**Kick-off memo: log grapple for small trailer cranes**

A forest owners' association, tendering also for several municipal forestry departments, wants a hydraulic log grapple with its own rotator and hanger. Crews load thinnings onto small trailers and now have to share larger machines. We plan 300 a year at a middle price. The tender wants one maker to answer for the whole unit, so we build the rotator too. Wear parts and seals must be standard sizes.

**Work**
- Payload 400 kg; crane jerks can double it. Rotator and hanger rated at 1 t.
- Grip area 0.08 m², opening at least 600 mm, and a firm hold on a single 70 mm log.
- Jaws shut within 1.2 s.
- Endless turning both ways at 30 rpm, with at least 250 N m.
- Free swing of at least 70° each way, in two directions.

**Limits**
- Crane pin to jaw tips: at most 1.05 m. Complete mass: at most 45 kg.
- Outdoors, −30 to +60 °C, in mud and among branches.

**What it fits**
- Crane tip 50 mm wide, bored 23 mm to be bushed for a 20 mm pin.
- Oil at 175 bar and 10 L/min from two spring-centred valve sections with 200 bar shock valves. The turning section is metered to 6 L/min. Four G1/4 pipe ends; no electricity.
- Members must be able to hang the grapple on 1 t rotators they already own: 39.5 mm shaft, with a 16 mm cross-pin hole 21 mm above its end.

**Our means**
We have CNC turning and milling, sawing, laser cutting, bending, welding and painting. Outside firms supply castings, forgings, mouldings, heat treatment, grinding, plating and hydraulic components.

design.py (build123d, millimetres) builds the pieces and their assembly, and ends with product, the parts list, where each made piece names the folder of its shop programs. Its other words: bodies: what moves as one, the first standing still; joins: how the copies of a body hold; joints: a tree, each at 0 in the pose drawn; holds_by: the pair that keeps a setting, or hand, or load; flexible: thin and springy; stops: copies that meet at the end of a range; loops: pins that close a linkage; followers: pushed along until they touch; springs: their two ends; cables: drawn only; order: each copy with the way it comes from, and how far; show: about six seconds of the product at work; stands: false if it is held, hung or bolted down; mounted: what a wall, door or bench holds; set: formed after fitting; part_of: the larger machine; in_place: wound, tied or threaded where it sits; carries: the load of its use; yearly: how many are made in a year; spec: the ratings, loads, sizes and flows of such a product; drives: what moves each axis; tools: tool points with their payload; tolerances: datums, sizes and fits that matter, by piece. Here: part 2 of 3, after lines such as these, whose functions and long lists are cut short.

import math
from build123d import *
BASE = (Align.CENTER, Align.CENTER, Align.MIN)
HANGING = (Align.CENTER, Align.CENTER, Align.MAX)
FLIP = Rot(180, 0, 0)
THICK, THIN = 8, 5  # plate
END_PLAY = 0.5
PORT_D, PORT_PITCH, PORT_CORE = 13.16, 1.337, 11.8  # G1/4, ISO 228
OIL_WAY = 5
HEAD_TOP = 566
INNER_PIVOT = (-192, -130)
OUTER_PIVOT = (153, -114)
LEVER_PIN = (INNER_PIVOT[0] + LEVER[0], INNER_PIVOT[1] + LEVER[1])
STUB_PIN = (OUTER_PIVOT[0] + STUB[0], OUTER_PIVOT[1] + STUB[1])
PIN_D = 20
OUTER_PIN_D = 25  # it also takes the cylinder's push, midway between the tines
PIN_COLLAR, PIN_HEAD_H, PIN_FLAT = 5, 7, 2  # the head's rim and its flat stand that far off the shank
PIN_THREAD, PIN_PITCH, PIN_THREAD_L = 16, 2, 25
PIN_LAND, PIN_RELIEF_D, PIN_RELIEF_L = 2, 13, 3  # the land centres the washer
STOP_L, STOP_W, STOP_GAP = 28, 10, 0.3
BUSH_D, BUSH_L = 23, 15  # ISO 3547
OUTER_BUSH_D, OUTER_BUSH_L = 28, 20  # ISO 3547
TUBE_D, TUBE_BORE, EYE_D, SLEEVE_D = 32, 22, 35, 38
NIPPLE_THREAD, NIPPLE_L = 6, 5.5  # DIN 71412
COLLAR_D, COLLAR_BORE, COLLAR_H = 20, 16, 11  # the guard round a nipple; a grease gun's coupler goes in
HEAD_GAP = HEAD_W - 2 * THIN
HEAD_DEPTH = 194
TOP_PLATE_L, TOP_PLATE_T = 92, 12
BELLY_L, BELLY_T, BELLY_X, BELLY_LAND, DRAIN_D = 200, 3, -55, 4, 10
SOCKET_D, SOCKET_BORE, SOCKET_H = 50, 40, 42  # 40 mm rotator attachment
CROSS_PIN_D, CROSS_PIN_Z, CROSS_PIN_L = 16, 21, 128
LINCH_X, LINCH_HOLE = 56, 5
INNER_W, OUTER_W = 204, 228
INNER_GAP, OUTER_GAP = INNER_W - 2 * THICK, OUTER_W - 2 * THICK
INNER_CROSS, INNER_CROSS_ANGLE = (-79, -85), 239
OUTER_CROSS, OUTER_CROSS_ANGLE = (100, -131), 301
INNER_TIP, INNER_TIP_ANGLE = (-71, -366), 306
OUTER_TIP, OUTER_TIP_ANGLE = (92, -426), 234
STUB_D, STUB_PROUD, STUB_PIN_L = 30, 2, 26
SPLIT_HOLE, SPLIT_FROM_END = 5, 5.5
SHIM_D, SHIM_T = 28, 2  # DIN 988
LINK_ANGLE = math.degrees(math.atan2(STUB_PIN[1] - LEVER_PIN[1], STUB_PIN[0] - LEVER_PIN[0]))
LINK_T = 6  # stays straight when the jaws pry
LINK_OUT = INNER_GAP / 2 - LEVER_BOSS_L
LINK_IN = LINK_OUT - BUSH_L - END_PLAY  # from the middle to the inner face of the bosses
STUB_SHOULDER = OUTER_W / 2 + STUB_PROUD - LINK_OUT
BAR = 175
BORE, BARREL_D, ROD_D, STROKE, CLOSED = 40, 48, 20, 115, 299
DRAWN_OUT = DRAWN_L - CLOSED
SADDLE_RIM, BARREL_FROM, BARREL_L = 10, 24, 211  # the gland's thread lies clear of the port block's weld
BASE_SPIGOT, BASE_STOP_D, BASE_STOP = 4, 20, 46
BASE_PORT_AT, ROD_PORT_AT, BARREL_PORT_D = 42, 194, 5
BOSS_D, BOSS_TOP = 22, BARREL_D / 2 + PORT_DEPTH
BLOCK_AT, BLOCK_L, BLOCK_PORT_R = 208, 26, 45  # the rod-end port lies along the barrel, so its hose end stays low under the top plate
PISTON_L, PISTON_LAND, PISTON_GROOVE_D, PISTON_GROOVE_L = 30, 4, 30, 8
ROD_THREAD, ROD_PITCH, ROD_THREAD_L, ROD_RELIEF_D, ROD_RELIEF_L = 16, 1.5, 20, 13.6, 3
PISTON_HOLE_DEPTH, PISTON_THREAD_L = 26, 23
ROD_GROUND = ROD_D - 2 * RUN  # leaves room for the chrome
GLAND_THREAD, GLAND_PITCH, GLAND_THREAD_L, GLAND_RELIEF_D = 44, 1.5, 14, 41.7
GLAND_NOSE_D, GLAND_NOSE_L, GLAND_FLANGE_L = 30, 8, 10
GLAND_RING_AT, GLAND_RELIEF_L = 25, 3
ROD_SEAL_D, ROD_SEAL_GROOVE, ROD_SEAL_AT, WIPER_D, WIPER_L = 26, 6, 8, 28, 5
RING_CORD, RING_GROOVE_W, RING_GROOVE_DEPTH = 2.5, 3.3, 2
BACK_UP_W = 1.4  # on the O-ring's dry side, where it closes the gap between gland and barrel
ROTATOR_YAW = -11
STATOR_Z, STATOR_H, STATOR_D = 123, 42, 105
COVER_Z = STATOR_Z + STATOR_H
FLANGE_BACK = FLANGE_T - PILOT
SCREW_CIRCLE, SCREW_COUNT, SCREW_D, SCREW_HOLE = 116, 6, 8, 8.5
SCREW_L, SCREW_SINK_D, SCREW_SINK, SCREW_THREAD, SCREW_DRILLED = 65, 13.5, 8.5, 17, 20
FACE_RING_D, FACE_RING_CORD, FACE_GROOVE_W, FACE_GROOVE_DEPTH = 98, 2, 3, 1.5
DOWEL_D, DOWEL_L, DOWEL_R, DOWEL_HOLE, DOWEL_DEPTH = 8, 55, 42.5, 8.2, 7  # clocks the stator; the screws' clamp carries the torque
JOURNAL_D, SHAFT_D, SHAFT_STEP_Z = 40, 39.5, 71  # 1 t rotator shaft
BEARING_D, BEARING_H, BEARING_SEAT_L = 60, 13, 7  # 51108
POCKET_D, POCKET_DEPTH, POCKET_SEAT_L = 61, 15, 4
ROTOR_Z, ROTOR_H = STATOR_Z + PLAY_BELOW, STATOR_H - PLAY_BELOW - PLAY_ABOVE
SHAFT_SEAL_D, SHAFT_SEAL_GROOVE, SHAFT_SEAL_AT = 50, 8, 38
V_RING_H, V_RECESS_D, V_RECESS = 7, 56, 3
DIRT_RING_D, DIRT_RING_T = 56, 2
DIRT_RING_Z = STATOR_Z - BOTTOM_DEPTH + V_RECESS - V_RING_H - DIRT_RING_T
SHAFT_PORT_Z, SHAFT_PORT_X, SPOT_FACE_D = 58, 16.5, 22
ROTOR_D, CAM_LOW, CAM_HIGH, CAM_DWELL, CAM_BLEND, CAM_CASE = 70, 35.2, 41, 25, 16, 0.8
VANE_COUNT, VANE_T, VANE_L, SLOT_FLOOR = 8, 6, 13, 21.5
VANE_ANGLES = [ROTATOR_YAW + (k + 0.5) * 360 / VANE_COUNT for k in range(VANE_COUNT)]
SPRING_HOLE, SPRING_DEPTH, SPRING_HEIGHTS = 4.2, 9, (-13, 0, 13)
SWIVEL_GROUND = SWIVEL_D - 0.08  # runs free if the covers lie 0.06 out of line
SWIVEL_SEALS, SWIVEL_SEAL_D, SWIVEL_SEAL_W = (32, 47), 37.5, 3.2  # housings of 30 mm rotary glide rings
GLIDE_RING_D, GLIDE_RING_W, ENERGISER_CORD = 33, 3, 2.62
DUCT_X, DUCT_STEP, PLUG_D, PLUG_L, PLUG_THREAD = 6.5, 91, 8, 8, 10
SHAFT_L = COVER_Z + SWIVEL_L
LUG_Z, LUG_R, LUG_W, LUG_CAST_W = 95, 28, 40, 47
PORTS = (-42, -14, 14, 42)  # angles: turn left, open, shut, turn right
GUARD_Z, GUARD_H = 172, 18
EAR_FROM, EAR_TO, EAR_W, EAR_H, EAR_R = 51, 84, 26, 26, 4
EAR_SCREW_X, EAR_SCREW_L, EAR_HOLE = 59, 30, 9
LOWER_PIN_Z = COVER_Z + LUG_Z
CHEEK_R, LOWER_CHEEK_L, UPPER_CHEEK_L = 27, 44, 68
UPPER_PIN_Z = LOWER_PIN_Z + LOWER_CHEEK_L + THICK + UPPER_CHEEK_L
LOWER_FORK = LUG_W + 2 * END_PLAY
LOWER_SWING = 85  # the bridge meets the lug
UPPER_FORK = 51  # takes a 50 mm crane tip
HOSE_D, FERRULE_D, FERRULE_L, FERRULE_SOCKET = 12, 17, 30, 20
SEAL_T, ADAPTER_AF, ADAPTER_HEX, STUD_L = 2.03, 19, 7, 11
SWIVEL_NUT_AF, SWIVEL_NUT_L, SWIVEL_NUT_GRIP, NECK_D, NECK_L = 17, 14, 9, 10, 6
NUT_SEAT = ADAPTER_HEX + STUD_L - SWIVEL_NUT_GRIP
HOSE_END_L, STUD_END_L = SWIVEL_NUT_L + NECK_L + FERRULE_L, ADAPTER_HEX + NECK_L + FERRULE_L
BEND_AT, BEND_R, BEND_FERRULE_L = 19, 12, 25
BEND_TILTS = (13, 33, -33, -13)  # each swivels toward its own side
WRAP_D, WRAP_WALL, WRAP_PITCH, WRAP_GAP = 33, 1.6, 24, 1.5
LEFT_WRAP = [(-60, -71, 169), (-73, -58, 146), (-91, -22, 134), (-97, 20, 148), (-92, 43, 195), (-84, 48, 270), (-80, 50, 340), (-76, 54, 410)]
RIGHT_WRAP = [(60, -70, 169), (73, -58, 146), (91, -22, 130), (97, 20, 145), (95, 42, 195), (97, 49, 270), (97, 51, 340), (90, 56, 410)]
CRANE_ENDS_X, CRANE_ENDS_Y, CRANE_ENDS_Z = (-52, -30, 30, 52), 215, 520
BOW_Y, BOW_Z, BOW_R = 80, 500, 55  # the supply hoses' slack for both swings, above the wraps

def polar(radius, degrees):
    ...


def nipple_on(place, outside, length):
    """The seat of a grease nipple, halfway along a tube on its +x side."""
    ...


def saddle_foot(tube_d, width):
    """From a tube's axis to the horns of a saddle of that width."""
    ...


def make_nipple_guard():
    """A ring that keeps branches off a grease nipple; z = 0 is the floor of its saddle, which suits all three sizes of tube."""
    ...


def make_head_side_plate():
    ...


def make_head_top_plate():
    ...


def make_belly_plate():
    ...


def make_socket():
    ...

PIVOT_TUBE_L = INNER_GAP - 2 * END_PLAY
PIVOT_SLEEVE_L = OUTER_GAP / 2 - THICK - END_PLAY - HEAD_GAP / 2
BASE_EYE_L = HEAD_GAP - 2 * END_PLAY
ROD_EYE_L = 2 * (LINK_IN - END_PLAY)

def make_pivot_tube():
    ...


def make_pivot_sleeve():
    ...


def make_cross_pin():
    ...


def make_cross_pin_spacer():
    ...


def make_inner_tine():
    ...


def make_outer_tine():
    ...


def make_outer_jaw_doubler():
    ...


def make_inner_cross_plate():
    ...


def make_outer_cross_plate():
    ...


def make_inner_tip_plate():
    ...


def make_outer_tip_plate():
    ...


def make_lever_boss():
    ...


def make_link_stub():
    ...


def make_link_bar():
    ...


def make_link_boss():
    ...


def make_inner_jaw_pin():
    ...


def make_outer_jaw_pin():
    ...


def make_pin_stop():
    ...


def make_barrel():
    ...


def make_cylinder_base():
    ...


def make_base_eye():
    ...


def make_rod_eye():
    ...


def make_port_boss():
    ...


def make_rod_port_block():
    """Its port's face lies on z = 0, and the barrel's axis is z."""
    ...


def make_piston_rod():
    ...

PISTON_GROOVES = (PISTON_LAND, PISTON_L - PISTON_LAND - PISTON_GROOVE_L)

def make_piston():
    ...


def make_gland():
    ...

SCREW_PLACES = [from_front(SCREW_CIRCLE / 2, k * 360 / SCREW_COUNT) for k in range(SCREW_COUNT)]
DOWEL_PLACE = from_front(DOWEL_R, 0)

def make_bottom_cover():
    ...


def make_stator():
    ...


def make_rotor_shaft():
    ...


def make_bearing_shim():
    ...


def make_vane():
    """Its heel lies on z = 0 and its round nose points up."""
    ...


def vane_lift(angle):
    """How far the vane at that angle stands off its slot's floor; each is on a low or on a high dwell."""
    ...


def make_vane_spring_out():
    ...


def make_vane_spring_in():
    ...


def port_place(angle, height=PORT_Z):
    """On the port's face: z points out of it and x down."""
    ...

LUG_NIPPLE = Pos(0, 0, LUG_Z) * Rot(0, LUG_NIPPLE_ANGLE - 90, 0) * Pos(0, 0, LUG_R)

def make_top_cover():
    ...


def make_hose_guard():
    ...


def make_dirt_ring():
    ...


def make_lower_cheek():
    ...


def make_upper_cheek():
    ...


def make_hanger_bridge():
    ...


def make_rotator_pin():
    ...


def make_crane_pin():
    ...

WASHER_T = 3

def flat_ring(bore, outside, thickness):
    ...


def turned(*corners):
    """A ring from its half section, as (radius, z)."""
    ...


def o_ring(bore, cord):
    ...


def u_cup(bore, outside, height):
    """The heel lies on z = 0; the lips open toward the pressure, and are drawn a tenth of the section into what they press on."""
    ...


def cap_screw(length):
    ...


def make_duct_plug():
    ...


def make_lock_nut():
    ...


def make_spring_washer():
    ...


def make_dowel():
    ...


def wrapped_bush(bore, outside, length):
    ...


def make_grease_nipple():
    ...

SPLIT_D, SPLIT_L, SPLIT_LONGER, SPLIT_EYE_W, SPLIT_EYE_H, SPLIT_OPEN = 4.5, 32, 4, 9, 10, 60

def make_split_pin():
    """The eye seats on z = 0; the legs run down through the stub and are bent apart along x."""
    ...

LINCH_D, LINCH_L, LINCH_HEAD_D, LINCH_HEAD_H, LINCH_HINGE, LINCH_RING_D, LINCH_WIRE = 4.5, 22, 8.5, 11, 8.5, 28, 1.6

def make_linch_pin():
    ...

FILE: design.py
def make_linch_ring():
    """Snapped shut against the pin's side; its ends are bent straight into the head."""
    r, out = (LINCH_RING_D - LINCH_WIRE) / 2, (LINCH_HEAD_D + LINCH_WIRE) / 2
    reach = math.sqrt(r * r - out * out) + r
    lean = math.degrees(math.asin((LINCH_D + LINCH_WIRE + 0.1) / 2 / reach))
    with BuildPart() as wire:
        with BuildLine(Plane.XZ) as path:
            Line((0.5, 0), (out, 0))
            ThreePointArc((out, 0), (0, -reach), (-out, 0))
            Line((-out, 0), (-0.5, 0))
            fillet([v for v in path.vertices() if abs(v.X) > 1], 1.5 * LINCH_WIRE)
        with BuildSketch(Plane.YZ.offset(0.5)):
            Circle(LINCH_WIRE / 2)
        sweep(path=path.wires()[0])
    with BuildPart() as ring:
        with Locations(Location((0, 0, LINCH_HINGE), (lean, 0, 0))):
            add(wire.part)
    return ring.part


BALL_D, BALL_COUNT, BALL_R = 7.144, 19, (JOURNAL_D + BEARING_D) / 4


def bearing_washer(bore, outside):
    with BuildPart() as washer:
        add(flat_ring(bore, outside, (BEARING_H - 0.55 * BALL_D) / 2))
        fillet(washer.edges().filter_by(GeomType.CIRCLE).group_by(Axis.Z)[0], 0.6)
        with Locations((0, 0, BEARING_H / 2 + 0.02 * BALL_D - 0.02)):
            Torus(BALL_R, 0.52 * BALL_D, mode=Mode.SUBTRACT)
    return washer.part


def make_bearing_housing_washer():
    return bearing_washer(JOURNAL_D + 2, BEARING_D)


def make_bearing_balls():
    with BuildPart() as balls:
        Cylinder(BALL_R + 0.58 * BALL_D, 0.35 * BALL_D)
        Hole(BALL_R - 0.58 * BALL_D)
        with PolarLocations(BALL_R, BALL_COUNT):
            Sphere(BALL_D / 2)
    return balls.part


def make_bearing_shaft_washer():
    return bearing_washer(JOURNAL_D, BEARING_D - 0.2)


def make_v_ring():
    r, stretch = JOURNAL_D / 2, 0.6
    return turned((r - stretch, 0), (r + 4, 0), (r + 4, 3.5), (r + 1.8, 4), (r + 5, V_RING_H - 0.6), (r + 4.6, V_RING_H), (r - stretch, 4.4))


def make_wiper():
    r, rim = ROD_GROUND / 2, WIPER_D / 2 + 0.15  # its case is a drive fit
    return turned((r + 1, 0), (rim, 0), (rim, WIPER_L), (r + 2, WIPER_L), (r + 0.6, WIPER_L + 2), (r, WIPER_L + 2), (r + 1, WIPER_L - 2))


def make_bonded_seal_lip():
    return turned((6.87, 0.6), (7.2, -0.3), (7.5, -0.3), (8.1, 0), (8.1, SEAL_T), (7.5, SEAL_T + 0.3), (7.2, SEAL_T + 0.3), (6.87, SEAL_T - 0.6))


def hexagon(across_flats, height):
    with BuildPart() as nut:
        with BuildSketch():
            RegularPolygon(across_flats / 2, 6, major_radius=False)
        extrude(amount=height)
        r = across_flats / 2
        add(turned((0, 0), (r + 0.8, 0), (r + 2, 1), (r + 2, height - 1), (r, height), (0, height)), mode=Mode.INTERSECT)
    return nut.part


def make_adapter():
    with BuildPart() as adapter:
        add(hexagon(ADAPTER_AF, ADAPTER_HEX))
        with Locations((0, 0, -STUD_L)):
            Cylinder(PORT_D / 2, 2 * STUD_L + ADAPTER_HEX, align=BASE)
        Hole(OIL_WAY / 2)
    return adapter.part


def ferrule(length):
    """A crimped sleeve with two pressed rings, and the hose's socket in its upper end."""
    r = FERRULE_D / 2
    rings = [(r - dip, length * up) for at in (0.35, 0.65) for dip, up in ((0, at - 0.06), (0.5, at - 0.03), (0.5, at + 0.03), (0, at + 0.06))]
    return turned((OIL_WAY / 2 - 0.5, 0), (r - 1, 0), (r, 1), *rings, (r, length - 1), (r - 1, length), (HOSE_D / 2 + 0.1, length),
                  (HOSE_D / 2 + 0.1, length - FERRULE_SOCKET), (OIL_WAY / 2 - 0.5, length - FERRULE_SOCKET))


def swivel_nut():
    with BuildPart() as nut:
        add(hexagon(SWIVEL_NUT_AF, SWIVEL_NUT_L))
        Hole(PORT_D / 2, SWIVEL_NUT_GRIP)
        Hole(OIL_WAY / 2)
    return nut.part


def make_straight_hose_end():
    with BuildPart() as end:
        add(swivel_nut())
        with Locations((0, 0, SWIVEL_NUT_L)):
            Cylinder(NECK_D / 2, NECK_L, align=BASE)
        with Locations((0, 0, SWIVEL_NUT_L + NECK_L)):
            add(ferrule(FERRULE_L))
        Hole(OIL_WAY / 2)
    return end.part


def make_stud_hose_end():
    with BuildPart() as end:
        add(hexagon(ADAPTER_AF, ADAPTER_HEX))
        Cylinder(PORT_D / 2, STUD_L, align=HANGING)
        Cylinder(NECK_D / 2, ADAPTER_HEX + NECK_L, align=BASE)
        with Locations((0, 0, ADAPTER_HEX + NECK_L)):
            add(ferrule(FERRULE_L))
        Hole(OIL_WAY / 2)
    return end.part


BEND_FERRULE = Pos(BEND_R + 1, 0, BEND_AT + BEND_R) * Rot(0, 90, 0)


def make_bent_hose_end():
    with BuildPart() as end:
        add(swivel_nut())
        with BuildLine(Plane.XZ) as bend:
            FilletPolyline((0, SWIVEL_NUT_L), (0, BEND_AT + BEND_R), (BEND_R + 1, BEND_AT + BEND_R), radius=BEND_R)
        with BuildSketch(Plane.XY.offset(SWIVEL_NUT_L)):
            Circle(NECK_D / 2)
            Circle(OIL_WAY / 2, mode=Mode.SUBTRACT)
        sweep(path=bend.line)
        with Locations(BEND_FERRULE):
            add(ferrule(BEND_FERRULE_L))
    return end.part


def bundle_frame(path, distance):
    """The plane across a hose bundle at that distance along it; its two hoses lie side by side along x."""
    point, heading = path.position_at(distance / path.length), path.tangent_at(distance / path.length)
    return Plane(point, heading.cross(Vector(point.X, point.Y, 0)), heading)


def spiral_wrap(points, start):
    """A band wound round the bundle that runs through those points, from that angle on."""
    path, width, steps = Edge.make_spline([Vector(p) for p in points]), WRAP_PITCH - WRAP_GAP, 16
    count = int((path.length - width) / WRAP_PITCH * 2) * steps // 2
    rails = []
    for radius, ahead in ((WRAP_D / 2, 0), (WRAP_D / 2, width), (WRAP_D / 2 - WRAP_WALL, width), (WRAP_D / 2 - WRAP_WALL, 0)):
        spots = [bundle_frame(path, k * WRAP_PITCH / steps + ahead).from_local_coords(polar(radius, start + 360 * k / steps)) for k in range(count + 1)]
        rails.append([Edge.make_spline(spots[k:k + steps // 2 + 1], parameters=list(range(steps // 2 + 1))) for k in range(0, count, steps // 2)])
    skin = [Face.make_surface_from_curves(a, b) for rail, beside in zip(rails, rails[1:] + rails[:1]) for a, b in zip(rail, beside)]
    ends = [Face.make_surface_from_curves(Edge.make_line(rails[0][t] @ -t, rails[1][t] @ -t), Edge.make_line(rails[3][t] @ -t, rails[2][t] @ -t)) for t in (0, -1)]
    with BuildPart() as wrap:
        add(Solid(Shell(skin + ends)).fix())
    return wrap.part


def make_left_spiral_wrap():
    return spiral_wrap(LEFT_WRAP, 0)


def make_right_spiral_wrap():
    return spiral_wrap(RIGHT_WRAP, 180)


# ---------------------------------------------------------------- places

HEAD = Pos(0, 0, HEAD_TOP)
ROTATOR = HEAD * Rot(0, 0, ROTATOR_YAW)
TOP_COVER = ROTATOR * Pos(0, 0, COVER_Z)


def up(z):
    return Pos(0, 0, z)


def across(point, y=0, turn=0):
    """At (x, z) of the linkage; z points along the pins toward the near side, and x is turned up from the horizontal."""
    return HEAD * Pos(point[0], y, point[1]) * Rot(90, 0, 0) * Rot(0, 0, turn)


def both_sides(point, y, turn=0):
    """Two places, at y on the near and the far side, whose z points outward."""
    return [across(point, -y, turn), across(point, y, turn) * FLIP]


def both_plates(point, gap, thickness, turn=0):
    """Two like plates with that gap between them."""
    return [across(point, -gap / 2, turn), across(point, gap / 2 + thickness, turn)]


def between_tines(pivot, point, angle, face):
    """A plate that spans a jaw, with its y along that angle and its top toward the log."""
    return across(pivot) * Pos(point) * Rot(0, 0, angle - 90) * Rot(0, face * 90, 0) * up(-THIN / 2)


def guard_on(place, outside, length):
    """On a tube that is thicker than its saddle, a nipple guard stands on its horns."""
    sags = [d / 2 - saddle_foot(d, COLLAR_D) for d in (EYE_D, outside)]
    return nipple_on(place, outside, length) * up(max(sags[0] - sags[1], 0))


def bushes_in(place, length, bush_l=BUSH_L):
    return [place, place * up(length - bush_l)]


CYLINDER_ANGLE = math.degrees(math.atan2(LEVER_PIN[1] - OUTER_PIVOT[1], LEVER_PIN[0] - OUTER_PIVOT[0]))
CYLINDER = HEAD * Pos(OUTER_PIVOT[0], 0, OUTER_PIVOT[1]) * Rot(0, 90 - CYLINDER_ANGLE, 0)
GLAND = CYLINDER * up(BARREL_FROM + BARREL_L)
PISTON = CYLINDER * up(BASE_STOP + DRAWN_OUT)
BOSS = CYLINDER * up(BASE_PORT_AT) * Rot(0, 90, 0) * Rot(0, 0, 90)
BLOCK = CYLINDER * up(BLOCK_AT)

PIVOT_TUBE = across(INNER_PIVOT, PIVOT_TUBE_L / 2, 185)
PIVOT_SLEEVES = both_sides(OUTER_PIVOT, HEAD_GAP / 2, 100)
BASE_EYE = across(OUTER_PIVOT, BASE_EYE_L / 2, CYLINDER_ANGLE - 150)
ROD_EYE = across(LEVER_PIN, ROD_EYE_L / 2, CYLINDER_ANGLE - 80)
LONG_TUBES = [(PIVOT_TUBE, TUBE_D, PIVOT_TUBE_L), *[(place, SLEEVE_D, PIVOT_SLEEVE_L) for place in PIVOT_SLEEVES],
              (BASE_EYE, SLEEVE_D, BASE_EYE_L), (ROD_EYE, EYE_D, ROD_EYE_L)]
LINK_BOSSES = [*both_sides(LEVER_PIN, LINK_IN, 100), *both_sides(STUB_PIN, LINK_IN, 20)]
STUBS = [place * FLIP for place in both_sides(STUB_PIN, OUTER_W / 2 + STUB_PROUD, 90)]
LINCH_PINS = [HEAD * Pos(side * LINCH_X, CROSS_PIN_D / 2, CROSS_PIN_Z) * Rot(-90, 0, 0) * Rot(0, 0, -side * 90) for side in (-1, 1)]
LUG_EYE = TOP_COVER * Pos(0, LUG_W / 2, LUG_Z) * Rot(90, 0, 0)

# Pins: under the head, with x toward the flat; and the width of the fork
PINS = [(across(INNER_PIVOT, INNER_W / 2, 66), INNER_W), (across(LEVER_PIN, INNER_W / 2, 246), INNER_W), (across(OUTER_PIVOT, OUTER_W / 2, 288), OUTER_W),
        (ROTATOR * Pos(0, -LOWER_FORK / 2 - THICK, LOWER_PIN_Z) * Rot(-90, 0, 0) * Rot(0, 0, -90), LOWER_FORK + 2 * THICK),
        (ROTATOR * Pos(UPPER_FORK / 2 + THICK, 0, UPPER_PIN_Z) * Rot(0, -90, 0) * Rot(0, 0, 180), UPPER_FORK + 2 * THICK)]
PIN_FLATS = [d / 2 + PIN_FLAT for d in (PIN_D, PIN_D, OUTER_PIN_D, PIN_D, PIN_D)]
CRANE_EYE_L = UPPER_FORK - 2 * END_PLAY
CRANE_EYE = PINS[4][0] * up(THICK + END_PLAY)

VANE_SLOTS = [HEAD * Rot(0, 0, angle) * Pos(SLOT_FLOOR, 0, ROTOR_Z + ROTOR_H / 2) * Rot(0, 90, 0) for angle in VANE_ANGLES]
VANES_OUT = [k for k, angle in enumerate(VANE_ANGLES) if vane_lift(angle) > 3]
VANES_IN = [k for k in range(VANE_COUNT) if k not in VANES_OUT]

# Oil ports: four on the top cover, two on the shaft, two on the cylinder
PORT_FACES = [*[TOP_COVER * port_place(angle) for angle in PORTS],
              *[HEAD * Pos(side * SHAFT_PORT_X, 0, SHAFT_PORT_Z) * Rot(0, side * 90, 0) for side in (-1, 1)],
              BOSS * up(BOSS_TOP), BLOCK * Pos(BLOCK_PORT_R, 0)]
STUD_ENDS = [face * up(SEAL_T) for face in PORT_FACES[6:]]
BENT_ENDS = [face * up(SEAL_T + NUT_SEAT) * Rot(0, 0, -tilt) for face, tilt in zip(PORT_FACES, BEND_TILTS)]
STRAIGHT_ENDS = [*[face * up(SEAL_T + NUT_SEAT) for face in PORT_FACES[4:6]],
                 *[ROTATOR * Pos(x, CRANE_ENDS_Y, CRANE_ENDS_Z) * Rot(90, 0, 0) for x in CRANE_ENDS_X]]

if __name__ == "__main__":
    side_plate, pivot_sleeve, spacer = make_head_side_plate(), make_pivot_sleeve(), make_cross_pin_spacer()
    linch_pin, linch_ring = make_linch_pin(), make_linch_ring()
    inner_tine, outer_tine, lever_boss, stub = make_inner_tine(), make_outer_tine(), make_lever_boss(), make_link_stub()
    link_bar, link_boss, inner_pin, pin_stop = make_link_bar(), make_link_boss(), make_inner_jaw_pin(), make_pin_stop()
    doubler, nipple_guard, lower_cheek, upper_cheek = make_outer_jaw_doubler(), make_nipple_guard(), make_lower_cheek(), make_upper_cheek()
    vane, spring_out, spring_in = make_vane(), make_vane_spring_out(), make_vane_spring_in()
    bush, outer_bush = wrapped_bush(PIN_D, BUSH_D, BUSH_L), wrapped_bush(OUTER_PIN_D, OUTER_BUSH_D, OUTER_BUSH_L)
    nipple, lock_nut, washer = make_grease_nipple(), make_lock_nut(), flat_ring(17, 30, WASHER_T)
    stub_washer, split_pin = flat_ring(PIN_D, SHIM_D, SHIM_T), make_split_pin()
    housing_screw, guard_screw, spring_washer = cap_screw(SCREW_L), cap_screw(EAR_SCREW_L), make_spring_washer()
    piston_seal, face_ring = u_cup(PISTON_GROOVE_D, BORE, PISTON_GROOVE_L - 1), o_ring(FACE_RING_D - FACE_RING_CORD, FACE_RING_CORD)
    glide_ring, energiser = flat_ring(SWIVEL_GROUND, GLIDE_RING_D, GLIDE_RING_W), o_ring((GLIDE_RING_D + SWIVEL_SEAL_D) / 2 - ENERGISER_CORD, ENERGISER_CORD)
    seal_ring, seal_lip, adapter = flat_ring(16.2, 20.57, SEAL_T), make_bonded_seal_lip(), make_adapter()
    straight_end, bent_end, stud_end = make_straight_hose_end(), make_bent_hose_end(), make_stud_hose_end()
    assembly = Compound(children=[
        *[place * side_plate for place in both_plates((0, 0), HEAD_GAP, THIN)],  # Head side plate
        HEAD * up(-TOP_PLATE_T) * make_head_top_plate(),  # Head top plate-1
        HEAD * Pos(BELLY_X, 0, BELLY_LAND - HEAD_DEPTH) * make_belly_plate(),  # Belly plate-1
        HEAD * up(-TOP_PLATE_T) * make_socket(),  # Socket-1
        PIVOT_TUBE * make_pivot_tube(),  # Pivot tube-1
        *[place * pivot_sleeve for place in PIVOT_SLEEVES],  # Pivot sleeve
        HEAD * up(CROSS_PIN_Z) * Rot(0, 90, 0) * Rot(0, 0, 90) * make_cross_pin(),  # Cross pin-1
        *[HEAD * Pos(side * SOCKET_D / 2, 0, CROSS_PIN_Z) * Rot(0, side * 90, 0) * spacer for side in (-1, 1)],  # Cross pin spacer
        *[place * linch_pin for place in LINCH_PINS],  # Linch pin
        *[place * linch_ring for place in LINCH_PINS],  # Linch pin ring

        *[place * inner_tine for place in both_plates(INNER_PIVOT, INNER_GAP, THICK)],  # Inner jaw tine
        between_tines(INNER_PIVOT, INNER_CROSS, INNER_CROSS_ANGLE, -1) * make_inner_cross_plate(),  # Inner jaw cross plate-1
        between_tines(INNER_PIVOT, INNER_TIP, INNER_TIP_ANGLE, -1) * make_inner_tip_plate(),  # Inner jaw tip plate-1
        *[place * lever_boss for place in both_sides(LEVER_PIN, LINK_OUT)],  # Lever boss
        *[place * outer_tine for place in both_plates(OUTER_PIVOT, OUTER_GAP, THICK)],  # Outer jaw tine
        *[place * doubler for place in both_plates(OUTER_PIVOT, OUTER_GAP - 2 * THICK, THICK)],  # Outer jaw doubler
        between_tines(OUTER_PIVOT, OUTER_CROSS, OUTER_CROSS_ANGLE, 1) * make_outer_cross_plate(),  # Outer jaw cross plate-1
        between_tines(OUTER_PIVOT, OUTER_TIP, OUTER_TIP_ANGLE, 1) * make_outer_tip_plate(),  # Outer jaw tip plate-1
        *[place * stub for place in STUBS],  # Link stub
        *[place * up(STUB_SHOULDER + BUSH_L + 2 * END_PLAY) * stub_washer for place in STUBS],  # Stub washer
        *[place * up(STUB_SHOULDER + STUB_PIN_L - SPLIT_FROM_END + (SPLIT_HOLE - SPLIT_D) / 2) * Rot(0, 90, 0) * Rot(0, 0, 90) * up(PIN_D / 2) * split_pin for place in STUBS],  # Split pin
        *[place * link_bar for place in both_plates(LEVER_PIN, 2 * LINK_IN + BUSH_L - LINK_T, LINK_T, LINK_ANGLE)],  # Link bar
        *[place * link_boss for place in LINK_BOSSES],  # Link boss

        *[place * inner_pin for place, _ in PINS[:2]],  # Inner pivot pin
        PINS[2][0] * make_outer_jaw_pin(),  # Outer pivot pin-1
        PINS[3][0] * make_rotator_pin(),  # Rotator pin-1
        PINS[4][0] * make_crane_pin(),  # Crane pin-1
        *[place * Pos(flat + STOP_GAP + STOP_W / 2, 0, -THIN) * pin_stop for (place, _), flat in zip(PINS, PIN_FLATS)],  # Pin stop
        *[place * up(width + END_PLAY) * washer for place, width in PINS],  # Pin washer
        *[place * up(width + END_PLAY + WASHER_T) * lock_nut for place, width in PINS],  # Lock nut
        *[place * bush for place in bushes_in(PIVOT_TUBE, PIVOT_TUBE_L) + bushes_in(ROD_EYE, ROD_EYE_L)],  # Bush
        *[place * bush for place in LINK_BOSSES + bushes_in(LUG_EYE, LUG_W) + bushes_in(CRANE_EYE, CRANE_EYE_L)],  # Bush
        *[place * outer_bush for sleeve in PIVOT_SLEEVES for place in bushes_in(sleeve, PIVOT_SLEEVE_L, OUTER_BUSH_L)],  # Outer pivot bush
        *[place * outer_bush for place in bushes_in(BASE_EYE, BASE_EYE_L, OUTER_BUSH_L)],  # Outer pivot bush
        *[guard_on(*long_tube) * nipple_guard for long_tube in LONG_TUBES],  # Nipple guard
        *[nipple_on(*long_tube) * nipple for long_tube in LONG_TUBES],  # Grease nipple
        *[nipple_on(place, EYE_D, BUSH_L) * nipple for place in LINK_BOSSES],  # Grease nipple
        TOP_COVER * LUG_NIPPLE * nipple,  # Grease nipple-10

        CYLINDER * up(BARREL_FROM) * make_barrel(),  # Cylinder barrel-1
        CYLINDER * make_cylinder_base(),  # Cylinder base-1
        BASE_EYE * make_base_eye(),  # Base eye-1
        BOSS * make_port_boss(),  # Port boss-1
        BLOCK * make_rod_port_block(),  # Rod port block-1
        GLAND * make_gland(),  # Gland-1
        GLAND * up(RING_CORD / 2 - GLAND_RING_AT) * o_ring(BORE - 2 * RING_CORD, RING_CORD),  # Gland O-ring-1
        GLAND * up(RING_GROOVE_W - GLAND_RING_AT) * flat_ring(BORE - 2 * RING_GROOVE_DEPTH, BORE, BACK_UP_W),  # Gland back-up ring-1
        GLAND * up(ROD_SEAL_GROOVE - ROD_SEAL_AT) * FLIP * u_cup(ROD_D, ROD_SEAL_D, ROD_SEAL_GROOVE - 1),  # Rod seal-1
        GLAND * up(GLAND_FLANGE_L - WIPER_L) * make_wiper(),  # Wiper-1
        PISTON * make_piston(),  # Piston-1
        PISTON * up(PISTON_GROOVES[0] + PISTON_GROOVE_L) * FLIP * piston_seal,  # Piston seal-1
        PISTON * up(PISTON_GROOVES[1]) * piston_seal,  # Piston seal-2
        PISTON * up(PISTON_L) * make_piston_rod(),  # Piston rod-1
        ROD_EYE * make_rod_eye(),  # Rod eye-1

        ROTATOR * up(STATOR_Z) * make_bottom_cover(),  # Bottom cover-1
        ROTATOR * up(STATOR_Z + STATOR_H / 2) * make_stator(),  # Stator-1
        TOP_COVER * make_top_cover(),  # Top cover-1
        HEAD * make_rotor_shaft(),  # Rotor shaft-1
        *[slot * up(vane_lift(angle)) * vane for slot, angle in zip(VANE_SLOTS, VANE_ANGLES)],  # Vane
        *[VANE_SLOTS[k] * Pos(x, 0) * spring_out for k in VANES_OUT for x in SPRING_HEIGHTS],  # Vane spring out
        *[VANE_SLOTS[k] * Pos(x, 0) * spring_in for k in VANES_IN for x in SPRING_HEIGHTS],  # Vane spring in
        HEAD * up(STATOR_Z - POCKET_DEPTH) * make_bearing_housing_washer(),  # Thrust bearing housing washer-1
        HEAD * up(STATOR_Z - POCKET_DEPTH + BEARING_H / 2) * make_bearing_balls(),  # Thrust bearing balls-1
        HEAD * up(STATOR_Z - POCKET_DEPTH + BEARING_H) * FLIP * make_bearing_shaft_washer(),  # Thrust bearing shaft washer-1
        HEAD * up(STATOR_Z - POCKET_DEPTH + BEARING_H) * make_bearing_shim(),  # Bearing shim-1
        HEAD * up(STATOR_Z - SHAFT_SEAL_AT) * u_cup(JOURNAL_D, SHAFT_SEAL_D, SHAFT_SEAL_GROOVE - 1),  # Shaft seal-1
        HEAD * up(DIRT_RING_Z + DIRT_RING_T) * make_v_ring(),  # V-ring-1
        HEAD * up(DIRT_RING_Z) * make_dirt_ring(),  # Dirt ring-1
        HEAD * up(STATOR_Z - FACE_GROOVE_DEPTH / 2) * face_ring,  # Housing O-ring-1
        HEAD * up(COVER_Z + FACE_GROOVE_DEPTH / 2) * face_ring,  # Housing O-ring-2
        *[TOP_COVER * up(z - GLIDE_RING_W / 2) * glide_ring for z in SWIVEL_SEALS],  # Swivel glide ring
        *[TOP_COVER * up(z) * energiser for z in SWIVEL_SEALS],  # Swivel O-ring
        HEAD * Pos(DUCT_X, 0, SHAFT_L) * make_duct_plug(),  # Duct plug-1
        ROTATOR * Pos(*DOWEL_PLACE, STATOR_Z + (STATOR_H - DOWEL_L) / 2) * make_dowel(),  # Dowel-1
        *[ROTATOR * Pos(x, y, STATOR_Z - FLANGE_BACK + SCREW_SINK) * FLIP * housing_screw for x, y in SCREW_PLACES],  # Housing screw
        ROTATOR * up(GUARD_Z) * make_hose_guard(),  # Hose guard-1
        *[ROTATOR * Pos(side * EAR_SCREW_X, 0, GUARD_Z + EAR_H) * spring_washer for side in (-1, 1)],  # Spring washer
        *[ROTATOR * Pos(side * EAR_SCREW_X, 0, GUARD_Z + EAR_H + 2) * guard_screw for side in (-1, 1)],  # Guard screw

        ROTATOR * up(LOWER_PIN_Z + LOWER_CHEEK_L) * make_hanger_bridge(),  # Hanger bridge-1
        *[ROTATOR * Rot(0, 0, turn) * Pos(0, -LOWER_FORK / 2, LOWER_PIN_Z) * Rot(90, 0, 0) * lower_cheek for turn in (0, 180)],  # Lower cheek
        *[ROTATOR * Rot(0, 0, turn) * Pos(0, UPPER_FORK / 2, UPPER_PIN_Z) * Rot(-90, 0, 0) * upper_cheek for turn in (-90, 90)],  # Upper cheek

        *[face * seal_ring for face in PORT_FACES],  # Bonded seal ring
        *[face * seal_lip for face in PORT_FACES],  # Bonded seal lip
        *[face * up(SEAL_T) * adapter for face in PORT_FACES[:6]],  # Adapter
        *[place * stud_end for place in STUD_ENDS],  # Stud hose end
        *[place * bent_end for place in BENT_ENDS],  # Bent hose end
        *[place * straight_end for place in STRAIGHT_ENDS],  # Straight hose end
        ROTATOR * make_left_spiral_wrap(),  # Left spiral wrap-1
        ROTATOR * make_right_spiral_wrap(),  # Right spiral wrap-1
    ])


# ---------------------------------------------------------------- product

def copies(piece, *numbers):
    return [f"{piece}-{n}" for n in numbers]


def first(piece, count):
    return copies(piece, *range(1, count + 1))


def point(place, z=0):
    return [round(v, 3) for v in (place * up(z)).position]


def way(place, sign=1):
    """The direction of a place's z axis."""
    return [round(sign * v, 5) for v in place.z_axis.direction]


def made(folder, material="structural steel S355", finish="black paint", **more):
    return {"folder": folder, "material": material, "finish": finish, **more}


def bought(name, material, finish, grams, *threads):
    return {"bought": name, "material": material, "finish": finish, "grams": grams, **({"threads": list(threads)} if threads else {})}


def thread(male, d, pitch, start, end):
    return {"male": male, "d": d, "pitch": pitch, "from": list(start), "to": list(end)}


def port_thread(male, start, end):
    return thread(male, PORT_D, PORT_PITCH, start, end)


def pin_piece(folder, width):
    shank = width + END_PLAY
    return made(folder, "alloy steel 42CrMo4", "zinc steel", threads=[thread(True, PIN_THREAD, PIN_PITCH, (0, 0, shank + PIN_LAND + PIN_RELIEF_L), (0, 0, shank + PIN_THREAD_L))])


def put(names, direction=None, travel=60):
    names = [names] if isinstance(names, str) else list(names)
    return {"put": names, "from": list(direction), "travel": travel} if direction else {"put": names}


def folded_in(*names):
    return {"put": list(names), "in_place": "opened"}


def group(name, *steps):
    return {"group": name, "steps": list(steps)}


def guarded(k):
    return put(f"Nipple guard-{k + 1}", way(nipple_on(*LONG_TUBES[k])), 20)


def bushed(place, bushes, nipple, ends=(-1, 1), travel=30):
    """Presses the bushes into a tube from those ends, and screws its nipple in."""
    return [*[put(bush, way(place, end), travel) for bush, end in zip(bushes, ends)], put(f"Grease nipple-{nipple}", way(place * Rot(0, 90, 0)), 20)]


def pinned(pin, k):
    place, width = PINS[k]
    return [put(pin, way(place, -1), width + 40), put(f"Pin washer-{k + 1}", way(place), 30), put(f"Lock nut-{k + 1}", way(place), 30)]


def ported(k, fitting):
    return [put([f"Bonded seal ring-{k + 1}", f"Bonded seal lip-{k + 1}"], way(PORT_FACES[k]), 15), put(fitting, way(PORT_FACES[k]), 15)]


def springs_of(k):
    name, among = ("Vane spring out", VANES_OUT) if k in VANES_OUT else ("Vane spring in", VANES_IN)
    return copies(name, *[len(SPRING_HEIGHTS) * among.index(k) + n + 1 for n in range(len(SPRING_HEIGHTS))])


def hose(*through):
    return {"d": HOSE_D, "finish": "black rubber", "through": list(through)}


def in_ferrule(body, place, length, sign):
    """Two points of a hose: at the floor of a ferrule's socket and at its mouth."""
    return [[body, point(place, z), way(place, sign)] for z in (length - FERRULE_SOCKET, length)][::sign]


def supply_hose(k):
    """From a port of the rotator, through its spiral wrap, and in a bow to the crane."""
    path = Edge.make_spline([Vector(p) for p in (LEFT_WRAP if k < 2 else RIGHT_WRAP)])
    lane = (WRAP_D / 2 - WRAP_WALL - HOSE_D / 2) * (1, -1, 1, -1)[k]
    inside = [bundle_frame(path, path.length * n / 14).location * Pos(lane, 0) for n in range(2, 15)]
    step = (CRANE_ENDS_X[k] - inside[-1].position.X) / 3
    bow = [Plane((CRANE_ENDS_X[k] - 2 * step, BOW_Y - BOW_R, BOW_Z), z_dir=(step, 0, 1.5 * BOW_R)).location,
           Plane((CRANE_ENDS_X[k] - step, BOW_Y, BOW_Z + BOW_R), z_dir=(step, 1.5 * BOW_R, 0)).location]
    return hose(*in_ferrule("rotator", BENT_ENDS[k] * BEND_FERRULE, BEND_FERRULE_L, 1),
                *[[body, point(ROTATOR * place), way(ROTATOR * place)] for body, places in (("rotator", inside), ("crane", bow)) for place in places],
                *in_ferrule("crane", STRAIGHT_ENDS[2 + k], HOSE_END_L, -1))


UP, DOWN, NEAR, FAR, LEFT = (0, 0, 1), (0, 0, -1), (0, -1, 0), (0, 1, 0), (-1, 0, 0)
RIGHT, ALONG_PINS = (1, 0, 0), [0, 1, 0]
OUT, BACK = way(CYLINDER), way(CYLINDER, -1)
PUSH = round(BAR / 10 * math.pi * BORE ** 2 / 4)  # N
DISPLACEMENT = 2 * STATOR_H * math.pi * (CAM_HIGH ** 2 - CAM_LOW ** 2) / 1000  # cm3 a turn, with the oil behind the vanes
TORQUE = round(DISPLACEMENT * BAR / (20 * math.pi))  # N m, without losses
PAYLOAD = 400  # kg, of logs from 60 mm up; thinner ones are gripped in bundles
BEARING = "thrust ball bearing 51108, 40 x 60 x 13"
LINCH_PIN = "linch pin 4.5 x 22, shaft up to 16, with a 28 mm clip ring"
SWIVEL_SEAL = "rotary rod seal 30 x 37.5 x 3.2, carbon-filled PTFE glide ring with an NBR O-ring, 300 bar"
BONDED_SEAL = "bonded seal G 1/4, 13.74 x 20.57 x 2.03, nitrile, 400 bar"
THRUST_BEARING = ["Thrust bearing housing washer-1", "Thrust bearing balls-1", "Thrust bearing shaft washer-1"]
BUSH_SEATS = ["Pivot tube-1"] * 2 + ["Rod eye-1"] * 2 + first("Link boss", 4) + ["Top cover-1"] * 2
OUTER_BUSH_SEATS = ["Pivot sleeve-1"] * 2 + ["Pivot sleeve-2"] * 2 + ["Base eye-1"] * 2
CRANE_BUSHES = copies("Bush", 11, 12)  # pressed into the eye of the crane's tip
CRANE_ENDS = copies("Straight hose end", 3, 4, 5, 6)  # they screw onto the crane's pipes
SWIVEL_SEAL_RINGS = first("Swivel O-ring", 2) + first("Swivel glide ring", 2)

product = {
    "name": "Hydraulic log grapple with rotator",
    "yearly": 300,
    "pieces": {
        "Head side plate": made("head_side_plate"),
        "Head top plate": made("head_top_plate"),
        "Belly plate": made("belly_plate"),
        "Socket": made("socket"),
        "Pivot tube": made("pivot_tube"),
        "Pivot sleeve": made("pivot_sleeve"),
        "Cross pin": made("cross_pin", "alloy steel 42CrMo4", "zinc steel"),
        "Cross pin spacer": made("cross_pin_spacer"),
        "Inner jaw tine": made("inner_jaw_tine", "wear steel 450 HB"),
        "Inner jaw cross plate": made("inner_jaw_cross_plate"),
        "Inner jaw tip plate": made("inner_jaw_tip_plate", "wear steel 450 HB"),
        "Lever boss": made("lever_boss"),
        "Outer jaw tine": made("outer_jaw_tine", "wear steel 450 HB"),

        "Outer jaw doubler": made("outer_jaw_doubler", "wear steel 450 HB"),  # nested in the tines' plate
        "Outer jaw cross plate": made("outer_jaw_cross_plate"),
        "Outer jaw tip plate": made("outer_jaw_tip_plate", "wear steel 450 HB"),
        "Link stub": made("link_stub"),
        "Link bar": made("link_bar"),
        "Link boss": made("link_boss"),
        "Inner pivot pin": pin_piece("inner_pivot_pin", INNER_W),
        "Outer pivot pin": pin_piece("outer_pivot_pin", OUTER_W),
        "Rotator pin": pin_piece("rotator_pin", LOWER_FORK + 2 * THICK),
        "Crane pin": pin_piece("crane_pin", UPPER_FORK + 2 * THICK),
        "Pin stop": made("pin_stop"),
        "Nipple guard": made("nipple_guard"),
        "Cylinder barrel": made("cylinder_barrel", threads=[thread(False, GLAND_THREAD, GLAND_PITCH, (0, 0, BARREL_L), (0, 0, BARREL_L - GLAND_THREAD_L))]),
        "Cylinder base": made("cylinder_base"),
        "Base eye": made("base_eye"),
        "Port boss": made("port_boss"),
        "Rod port block": made("rod_port_block"),
        # The gland and the piston are set with thread lock.
        "Gland": made("gland", "ductile iron", "blackened steel", threads=[thread(True, GLAND_THREAD, GLAND_PITCH, (0, 0, -GLAND_RELIEF_L), (0, 0, -GLAND_THREAD_L))]),
        "Piston": made("piston", "ductile iron", "bright steel", threads=[thread(False, ROD_THREAD, ROD_PITCH, (0, 0, PISTON_L), (0, 0, PISTON_L - PISTON_THREAD_L))]),
        "Piston rod": made("piston_rod", finish="chrome", threads=[thread(True, ROD_THREAD, ROD_PITCH, (0, 0, -ROD_RELIEF_L), (0, 0, -ROD_THREAD_L))]),
        "Rod eye": made("rod_eye"),
        "Bottom cover": made("bottom_cover", "ductile iron"),
        "Top cover": made("top_cover", "ductile iron"),
        "Stator": made("stator", "case-hardening steel 16MnCr5"),  # its track is hard and ground, but the two high dwells are polished instead
        "Rotor shaft": made("rotor_shaft", "alloy steel 42CrMo4", "zinc steel"),  # zinc flake coated where it stands out of the housing
        "Bearing shim": made("bearing_shim", "alloy steel 42CrMo4", "ground steel"),
        "Vane": made("vane", "tool steel O1", "ground steel"),
        "Vane spring out": made("vane_spring_out", "spring steel", "spring steel"),
        "Vane spring in": made("vane_spring_in", "spring steel", "spring steel"),  # the same spring at another fitted length
        "Dirt ring": made("dirt_ring", finish="zinc steel"),
        "Hose guard": made("hose_guard", "ductile iron"),
        "Hanger bridge": made("hanger_bridge"),
        "Lower cheek": made("lower_cheek"),
        "Upper cheek": made("upper_cheek"),

        "Pin washer": {"bought": "ISO7089 M16"},
        "Lock nut": {"bought": "ISO7040 M16"},  # 30 N m, which only seats the washer on the pin's shoulder
        "Housing screw": {"bought": f"ISO4762 M8x{SCREW_L}", "finish": "blackened steel"},  # class 12.9, 40 N m
        "Guard screw": {"bought": f"ISO4762 M8x{EAR_SCREW_L}"},
        "Duct plug": {"bought": f"ISO4026 M8x{PLUG_L}"},  # set in thread sealant
        "Dowel": {"bought": f"ISO2338 {DOWEL_D}x{DOWEL_L}"},
        "Spring washer": bought("spring lock washer M8, DIN 7980, square section, 8.1 x 12.7 x 2", "zinc steel", "zinc steel", 1.2),
        "Stub washer": bought("shim ring 20 x 28 x 2, steel, DIN 988", "steel", "zinc steel", 4.7),
        "Split pin": {**bought("opened split pin ISO1234 5 x 32, in 20 mm pin, zinc-plated steel", "mild steel", "zinc steel", 5.7), "set": True},
        "Linch pin": bought(LINCH_PIN, "mild steel", "zinc steel", 7.1),
        "Linch pin ring": {**bought(LINCH_PIN, "spring steel", "zinc steel", 1.3), "flexible": True},
        "Bush": bought("wrapped bronze bush 20 x 23 x 15 with grease hole, ISO 3547", "phosphor bronze", "bronze", 13),
        "Outer pivot bush": bought("wrapped bronze bush 25 x 28 x 20 with grease hole, ISO 3547", "phosphor bronze", "bronze", 21.5),
        "Grease nipple": bought("grease nipple M6, DIN 71412 A, straight", "zinc steel", "zinc steel", 3.1, thread(True, NIPPLE_THREAD, 1, (0, 0, -NIPPLE_L), (0, 0, 0))),
        "Thrust bearing housing washer": bought(BEARING, "bearing steel 100Cr6", "ground steel", 44.4),
        "Thrust bearing balls": bought(BEARING, "bearing steel 100Cr6 balls in a pressed steel cage", "bright steel", 30),
        "Thrust bearing shaft washer": bought(BEARING, "bearing steel 100Cr6", "ground steel", 45.6),
        "Shaft seal": bought("hydraulic rod seal 40 x 50 x 7, polyurethane u-cup, 400 bar", "TPU", "blue", 4.7),
        "Rod seal": bought("hydraulic rod seal 20 x 26 x 5, polyurethane u-cup, 400 bar", "TPU", "blue", 1),
        "Piston seal": bought("hydraulic rod seal 30 x 40 x 7, polyurethane u-cup, 400 bar", "TPU", "blue", 3.7),
        "Wiper": bought("rod wiper seal 20 x 28 x 5/7, press-in", "rubber NBR", "black rubber", 3),
        "V-ring": bought("V-ring seal VA-40", "rubber NBR", "black rubber", 3),
        "Gland O-ring": {"bought": "ORING 35x2.5", "material": "rubber NBR"},
        "Gland back-up ring": {**bought("back-up ring 36 x 40 x 1.4, PTFE, scarf cut", "PTFE", "white plastic", 0.7), "flexible": True},  # it is sprung open to go in
        "Swivel glide ring": {**bought(SWIVEL_SEAL, "PTFE", "black plastic", 1), "flexible": True},  # it is folded to a kidney to go in
        "Swivel O-ring": bought(SWIVEL_SEAL, "rubber NBR", "black rubber", 0.7),
        "Housing O-ring": {"bought": "ORING 96x2", "material": "rubber NBR"},
        "Bonded seal ring": bought(BONDED_SEAL, "zinc steel", "zinc steel", 2),
        "Bonded seal lip": bought(BONDED_SEAL, "rubber NBR", "black", 0.15),
        "Adapter": bought("hydraulic adapter G 1/4 male x G 1/4 male, 60 degree cone, 400 bar", "zinc steel", "zinc steel", 36,
                          port_thread(True, (0, 0, 0), (0, 0, -STUD_L)), port_thread(True, (0, 0, ADAPTER_HEX), (0, 0, ADAPTER_HEX + STUD_L))),
        "Stud hose end": bought("crimped hose fitting DN6, straight, G 1/4 male stud, 400 bar", "zinc steel", "zinc steel", 56, port_thread(True, (0, 0, 0), (0, 0, -STUD_L))),
        "Straight hose end": bought("crimped hose fitting DN6, straight, G 1/4 swivel nut, 400 bar", "zinc steel", "zinc steel", 52, port_thread(False, (0, 0, 0), (0, 0, SWIVEL_NUT_GRIP))),
        "Bent hose end": bought("crimped hose fitting DN6, 90 degrees, G 1/4 swivel nut, 400 bar", "zinc steel", "zinc steel", 53, port_thread(False, (0, 0, 0), (0, 0, SWIVEL_NUT_GRIP))),
        "Left spiral wrap": {**bought("spiral hose wrap 30/33, polyethylene", "HDPE", "#f2dc1e plastic", 55), "flexible": True},
        "Right spiral wrap": {**bought("spiral hose wrap 30/33, polyethylene, cut to length", "HDPE", "#f2dc1e plastic", 55), "flexible": True},
    },
    "bodies": {
        "crane": CRANE_BUSHES + CRANE_ENDS,
        "hanger": ["Hanger bridge-1", *first("Lower cheek", 2), *first("Upper cheek", 2), "Rotator pin-1", "Crane pin-1",
                   *copies("Pin stop", 4, 5), *copies("Pin washer", 4, 5), *copies("Lock nut", 4, 5)],
        "rotator": ["Top cover-1", "Stator-1", "Bottom cover-1", "Dowel-1", *first("Housing screw", SCREW_COUNT), *first("Housing O-ring", 2), "Shaft seal-1",
                    *SWIVEL_SEAL_RINGS, THRUST_BEARING[0], "Bush-9", "Bush-10", "Grease nipple-10", "Hose guard-1", *first("Guard screw", 2), *first("Spring washer", 2),
                    *first("Bonded seal ring", 4), *first("Bonded seal lip", 4), *first("Adapter", 4), *first("Bent hose end", 4),
                    "Left spiral wrap-1", "Right spiral wrap-1"],  # the wraps bend with their hoses as the hanger swings
        "head": [*first("Head side plate", 2), "Head top plate-1", "Belly plate-1", "Socket-1", "Pivot tube-1", *first("Pivot sleeve", 2),
                 *first("Bush", 2), *first("Outer pivot bush", 4), *first("Nipple guard", 3), *first("Grease nipple", 3),
                 "Cross pin-1", *first("Cross pin spacer", 2), *first("Linch pin", 2), *first("Linch pin ring", 2), "Rotor shaft-1", "Duct plug-1",
                 *THRUST_BEARING[1:], "Bearing shim-1", "V-ring-1", "Dirt ring-1", *copies("Bonded seal ring", 5, 6), *copies("Bonded seal lip", 5, 6),
                 *copies("Adapter", 5, 6), *first("Straight hose end", 2), *[name for k in range(VANE_COUNT) for name in springs_of(k)]],
        **{f"vane {k + 1}": [f"Vane-{k + 1}"] for k in range(VANE_COUNT)},
        "inner jaw": [*first("Inner jaw tine", 2), "Inner jaw cross plate-1", "Inner jaw tip plate-1", *first("Lever boss", 2), *first("Pin stop", 2),
                      *first("Inner pivot pin", 2), *first("Pin washer", 2), *first("Lock nut", 2)],
        "outer jaw": [*first("Outer jaw tine", 2), *first("Outer jaw doubler", 2), "Outer jaw cross plate-1", "Outer jaw tip plate-1", *first("Link stub", 2),
                      *first("Stub washer", 2), *first("Split pin", 2), "Pin stop-3", "Outer pivot pin-1", "Pin washer-3", "Lock nut-3"],
        "near link": ["Link bar-1", *copies("Link boss", 1, 3), *copies("Bush", 5, 7), *copies("Grease nipple", 6, 8)],
        "far link": ["Link bar-2", *copies("Link boss", 2, 4), *copies("Bush", 6, 8), *copies("Grease nipple", 7, 9)],
        "barrel": ["Cylinder barrel-1", "Cylinder base-1", "Base eye-1", "Port boss-1", "Rod port block-1", "Gland-1", "Gland O-ring-1", "Gland back-up ring-1", "Rod seal-1", "Wiper-1",
                   *copies("Outer pivot bush", 5, 6), "Nipple guard-4", "Grease nipple-4", *copies("Bonded seal ring", 7, 8), *copies("Bonded seal lip", 7, 8),
                   *first("Stud hose end", 2)],
        "rod": ["Piston rod-1", "Rod eye-1", "Piston-1", *first("Piston seal", 2), "Bush-3", "Bush-4", "Nipple guard-5", "Grease nipple-5"],
    },
    "joins": [  # all welds are MAG: fillets with a throat of 3 mm, and a V through the whole wall between barrel and base
        *[[plate, other, "weld"] for plate in first("Head side plate", 2) for other in ("Head top plate-1", "Belly plate-1", "Pivot tube-1")],
        ["Socket-1", "Head top plate-1", "weld"],
        *[[f"{a}-{n}", f"{b}-{n}", "weld"] for n in (1, 2) for a, b in (("Pivot sleeve", "Head side plate"), ("Lever boss", "Inner jaw tine"),
          ("Outer jaw doubler", "Outer jaw tine"), ("Link stub", "Outer jaw tine"), ("Link stub", "Outer jaw doubler"))],
        *[[f"Nipple guard-{k + 1}", seat, "weld"] for k, seat in enumerate(("Pivot tube-1", *first("Pivot sleeve", 2), "Base eye-1", "Rod eye-1"))],
        *[[f"{jaw} jaw tine-{n}", f"{jaw} jaw {plate} plate-1", "weld"] for jaw in ("Inner", "Outer") for n in (1, 2) for plate in ("cross", "tip")],
        *[[f"Pin stop-{k + 1}", plate, "weld"] for k, plate in enumerate(("Inner jaw tine-2", "Inner jaw tine-2", "Outer jaw tine-2", "Lower cheek-1", "Upper cheek-1"))],
        *[[f"Link boss-{k + 1}", f"Link bar-{k % 2 + 1}", "weld"] for k in range(4)],
        *[[plate, "Hanger bridge-1", "weld"] for plate in first("Lower cheek", 2) + first("Upper cheek", 2)],
        *[[piece, "Cylinder barrel-1", "weld"] for piece in ("Cylinder base-1", "Port boss-1", "Rod port block-1")],
        ["Base eye-1", "Cylinder base-1", "weld"], ["Rod eye-1", "Piston rod-1", "weld"],
        *[[f"Bush-{k + 1}", seat, "press"] for k, seat in enumerate(BUSH_SEATS)],
        *[[f"Outer pivot bush-{k + 1}", seat, "press"] for k, seat in enumerate(OUTER_BUSH_SEATS)],
        *[[ring, "Rotor shaft-1", "press"] for ring in ("Dirt ring-1", THRUST_BEARING[2])],
        ["Wiper-1", "Gland-1", "press"], ["Dowel-1", "Stator-1", "press"],
        *[[ring, "Cross pin-1", "snap"] for ring in first("Linch pin ring", 2)],
        *[[f"Split pin-{n}", f"Link stub-{n}", "stake"] for n in (1, 2)],
    ],
    "joints": [
        {"name": "upper swing", "type": "hinge", "on": "crane", "moves": "hanger", "at": point(ROTATOR, UPPER_PIN_Z), "axis": way(PINS[4][0]), "range": [-80, 80], "holds_by": "load"},
        {"name": "lower swing", "type": "hinge", "on": "hanger", "moves": "rotator", "at": point(ROTATOR, LOWER_PIN_Z), "axis": way(PINS[3][0]), "range": [-LOWER_SWING, LOWER_SWING], "holds_by": "load"},
        {"name": "rotation", "type": "hinge", "on": "rotator", "moves": "head", "at": point(HEAD, STATOR_Z), "axis": list(UP)},
        *[{"name": f"vane {k + 1}", "type": "slide", "on": "head", "moves": f"vane {k + 1}", "at": point(slot), "axis": way(slot),
           "range": [-vane_lift(angle), CAM_HIGH - VANE_L - SLOT_FLOOR - vane_lift(angle) + 0.2]} for k, (slot, angle) in enumerate(zip(VANE_SLOTS, VANE_ANGLES))],
        {"name": "inner jaw", "type": "hinge", "on": "head", "moves": "inner jaw", "at": point(across(INNER_PIVOT)), "axis": list(NEAR)},
        {"name": "outer jaw", "type": "hinge", "on": "head", "moves": "outer jaw", "at": point(across(OUTER_PIVOT)), "axis": ALONG_PINS},
        {"name": "barrel swing", "type": "hinge", "on": "head", "moves": "barrel", "at": point(CYLINDER), "axis": ALONG_PINS},
        {"name": "grip", "type": "slide", "on": "barrel", "moves": "rod", "at": point(GLAND), "axis": OUT, "range": [-DRAWN_OUT, STROKE - DRAWN_OUT]},
        *[{"name": link, "type": "hinge", "on": "inner jaw", "moves": link, "at": point(across(LEVER_PIN, side * (LINK_IN + BUSH_L / 2))), "axis": ALONG_PINS}
          for link, side in (("near link", -1), ("far link", 1))],
    ],
    "loops": [
        {"between": ["rod", "inner jaw"], "at": point(across(LEVER_PIN)), "axis": ALONG_PINS},
        *[{"between": [link, "outer jaw"], "at": point(across(STUB_PIN, side * (LINK_IN + BUSH_L / 2))), "axis": ALONG_PINS} for link, side in (("near link", -1), ("far link", 1))],
    ],
    "stops": [{"joint": "grip", "at": -DRAWN_OUT, "between": ["Piston-1", "Cylinder base-1"]},
              {"joint": "grip", "at": STROKE - DRAWN_OUT, "between": ["Piston-1", "Gland-1"]},
              *[{"joint": "lower swing", "at": side * LOWER_SWING, "between": ["Hanger bridge-1", "Top cover-1"]} for side in (-1, 1)]],
    "followers": [{"joint": f"vane {k + 1}", "between": [f"Vane-{k + 1}", "Stator-1"], "toward": 1} for k in range(VANE_COUNT)],
    "springs": [{"copy": name, "from": ["head", point(VANE_SLOTS[k] * Pos(x, 0))], "to": [f"vane {k + 1}", point(VANE_SLOTS[k] * Pos(x, 0), SPRING_DEPTH + vane_lift(VANE_ANGLES[k]))]}
                for k in range(VANE_COUNT) for name, x in zip(springs_of(k), SPRING_HEIGHTS)],
    "drives": [  # no brake or encoder: a shut valve holds the jaws, and brakes the rotator, which leaks 2 L/min at full torque and so yields slowly to a steady push
        {"joint": "rotation", "by": ["Stator-1", "Rotor shaft-1"], "rated": round(0.8 * TORQUE), "peak": round(0.9 * TORQUE), "speed": 180},
        {"joint": "grip", "by": ["Cylinder barrel-1", "Piston rod-1"], "rated": round(0.9 * PUSH), "peak": round(0.95 * PUSH), "speed": 100},  # pushing; it pulls with three quarters of that
    ],
    "tools": [{"on": "Belly plate-1", "at": point(HEAD, BELLY_LAND - HEAD_DEPTH), "payload_kg": PAYLOAD}],
    # Supply: the crane's pump, 175 bar and 10 L/min, through two spring-centred valve sections; there is nothing electric.
    # Both sections must have 200 bar shock valves on their ports, which take the surge when a turning log is stopped.
    # Section 1, metered to 6 L/min (3.5 for 30 rpm, and the leakage) -> hoses 1 and 4 -> outer ports -> vane chambers and kidneys: turns left and right.
    # Section 2 -> hose 3 -> gallery of the swivel -> right duct -> right jaw hose -> base port: shuts the jaws.
    # Section 2 -> hose 2 -> end of the swivel -> left duct -> left jaw hose -> rod port: opens the jaws.
    # All six hoses are DN6, wire-braided, for 225 bar and bursting at 900.
    # Letting go of the levers, or stopping the pump, stops both drives.
    "cables": [
        *[supply_hose(k) for k in range(4)],
        hose(*in_ferrule("head", STRAIGHT_ENDS[0], HOSE_END_L, 1), ["head", point(across((-152, 66))), list(LEFT)], ["head", point(across((-192, 28))), list(DOWN)],
             ["barrel", point(across((-157, -10))), [1, 0, -0.1]], *in_ferrule("barrel", STUD_ENDS[1], STUD_END_L, -1)),
        hose(*in_ferrule("head", STRAIGHT_ENDS[1], HOSE_END_L, 1), ["head", point(across((119, 41))), [1, 0, -1.2]], *in_ferrule("barrel", STUD_ENDS[0], STUD_END_L, -1)),
    ],
    "order": [
        put("Head side plate-2"), put(["Head top plate-1", "Belly plate-1"], NEAR), put("Head side plate-1", NEAR), put("Socket-1", UP),
        put("Pivot tube-1", NEAR, 160), put("Pivot sleeve-1", NEAR), put("Pivot sleeve-2", FAR), *[guarded(k) for k in range(3)],
        *bushed(PIVOT_TUBE, first("Bush", 2), 1),
        *[step for k, sleeve in enumerate(PIVOT_SLEEVES) for step in bushed(sleeve, copies("Outer pivot bush", 2 * k + 1, 2 * k + 2), k + 2, (1, 1), 70)],

        group("gland", put("Gland-1"), folded_in("Rod seal-1", "Gland O-ring-1"), folded_in("Gland back-up ring-1"), put("Wiper-1", OUT, 20)),
        group("piston", put("Piston-1"), folded_in(*first("Piston seal", 2))),
        group("rod", put("Piston rod-1"), put("Rod eye-1", OUT), guarded(4), *bushed(ROD_EYE, copies("Bush", 3, 4), 5), put("@gland", BACK, 200), put("@piston", BACK, 30)),
        group("cylinder", put("Cylinder barrel-1"), put(["Port boss-1", "Rod port block-1"], way(BOSS)),  # the barrel is honed at this point
              put("Cylinder base-1", BACK), put("Base eye-1", BACK), guarded(3), *bushed(BASE_EYE, copies("Outer pivot bush", 5, 6), 4),
              put("@rod", OUT, 200), *ported(7, "Stud hose end-2")),  # each jaw hose is screwed in while its other end is free to turn
        put("@cylinder", OUT, 420), *ported(6, "Stud hose end-1"),

        *[group(link, put(f"Link bar-{n}"), put(copies("Link boss", n, n + 2), NEAR),
                *bushed(LINK_BOSSES[n - 1], [f"Bush-{4 + n}"], 5 + n), *bushed(LINK_BOSSES[n + 1], [f"Bush-{6 + n}"], 7 + n)) for n, link in ((1, "near link"), (2, "far link"))],
        group("outer jaw", put("Outer jaw tine-2"), put("Pin stop-3", FAR), put(["Outer jaw doubler-2", "Outer jaw cross plate-1", "Outer jaw tip plate-1"], NEAR),
              put("Outer jaw tine-1", NEAR), put("Outer jaw doubler-1", FAR, 30), put("Link stub-1", NEAR, 80), put("Link stub-2", FAR, 80), put("@near link", FAR, 28), put("@far link", NEAR, 28),
              put("Stub washer-1", FAR, 15), put("Stub washer-2", NEAR, 15), *[put(f"Split pin-{k + 1}", way(place * Rot(0, 90, 0)), 40) for k, place in enumerate(STUBS)]),
        put("@outer jaw", (*polar(1, LINK_ANGLE)[:1], 0, polar(1, LINK_ANGLE)[1]), 420), *pinned("Outer pivot pin-1", 2),
        group("inner jaw", put("Inner jaw tine-2"), put(first("Pin stop", 2), FAR), put(["Inner jaw cross plate-1", "Inner jaw tip plate-1", "Lever boss-2"], NEAR),
              put("Inner jaw tine-1", NEAR), put("Lever boss-1", FAR, 30)),
        put("@inner jaw", LEFT, 150), *pinned("Inner pivot pin-1", 0), *pinned("Inner pivot pin-2", 1),
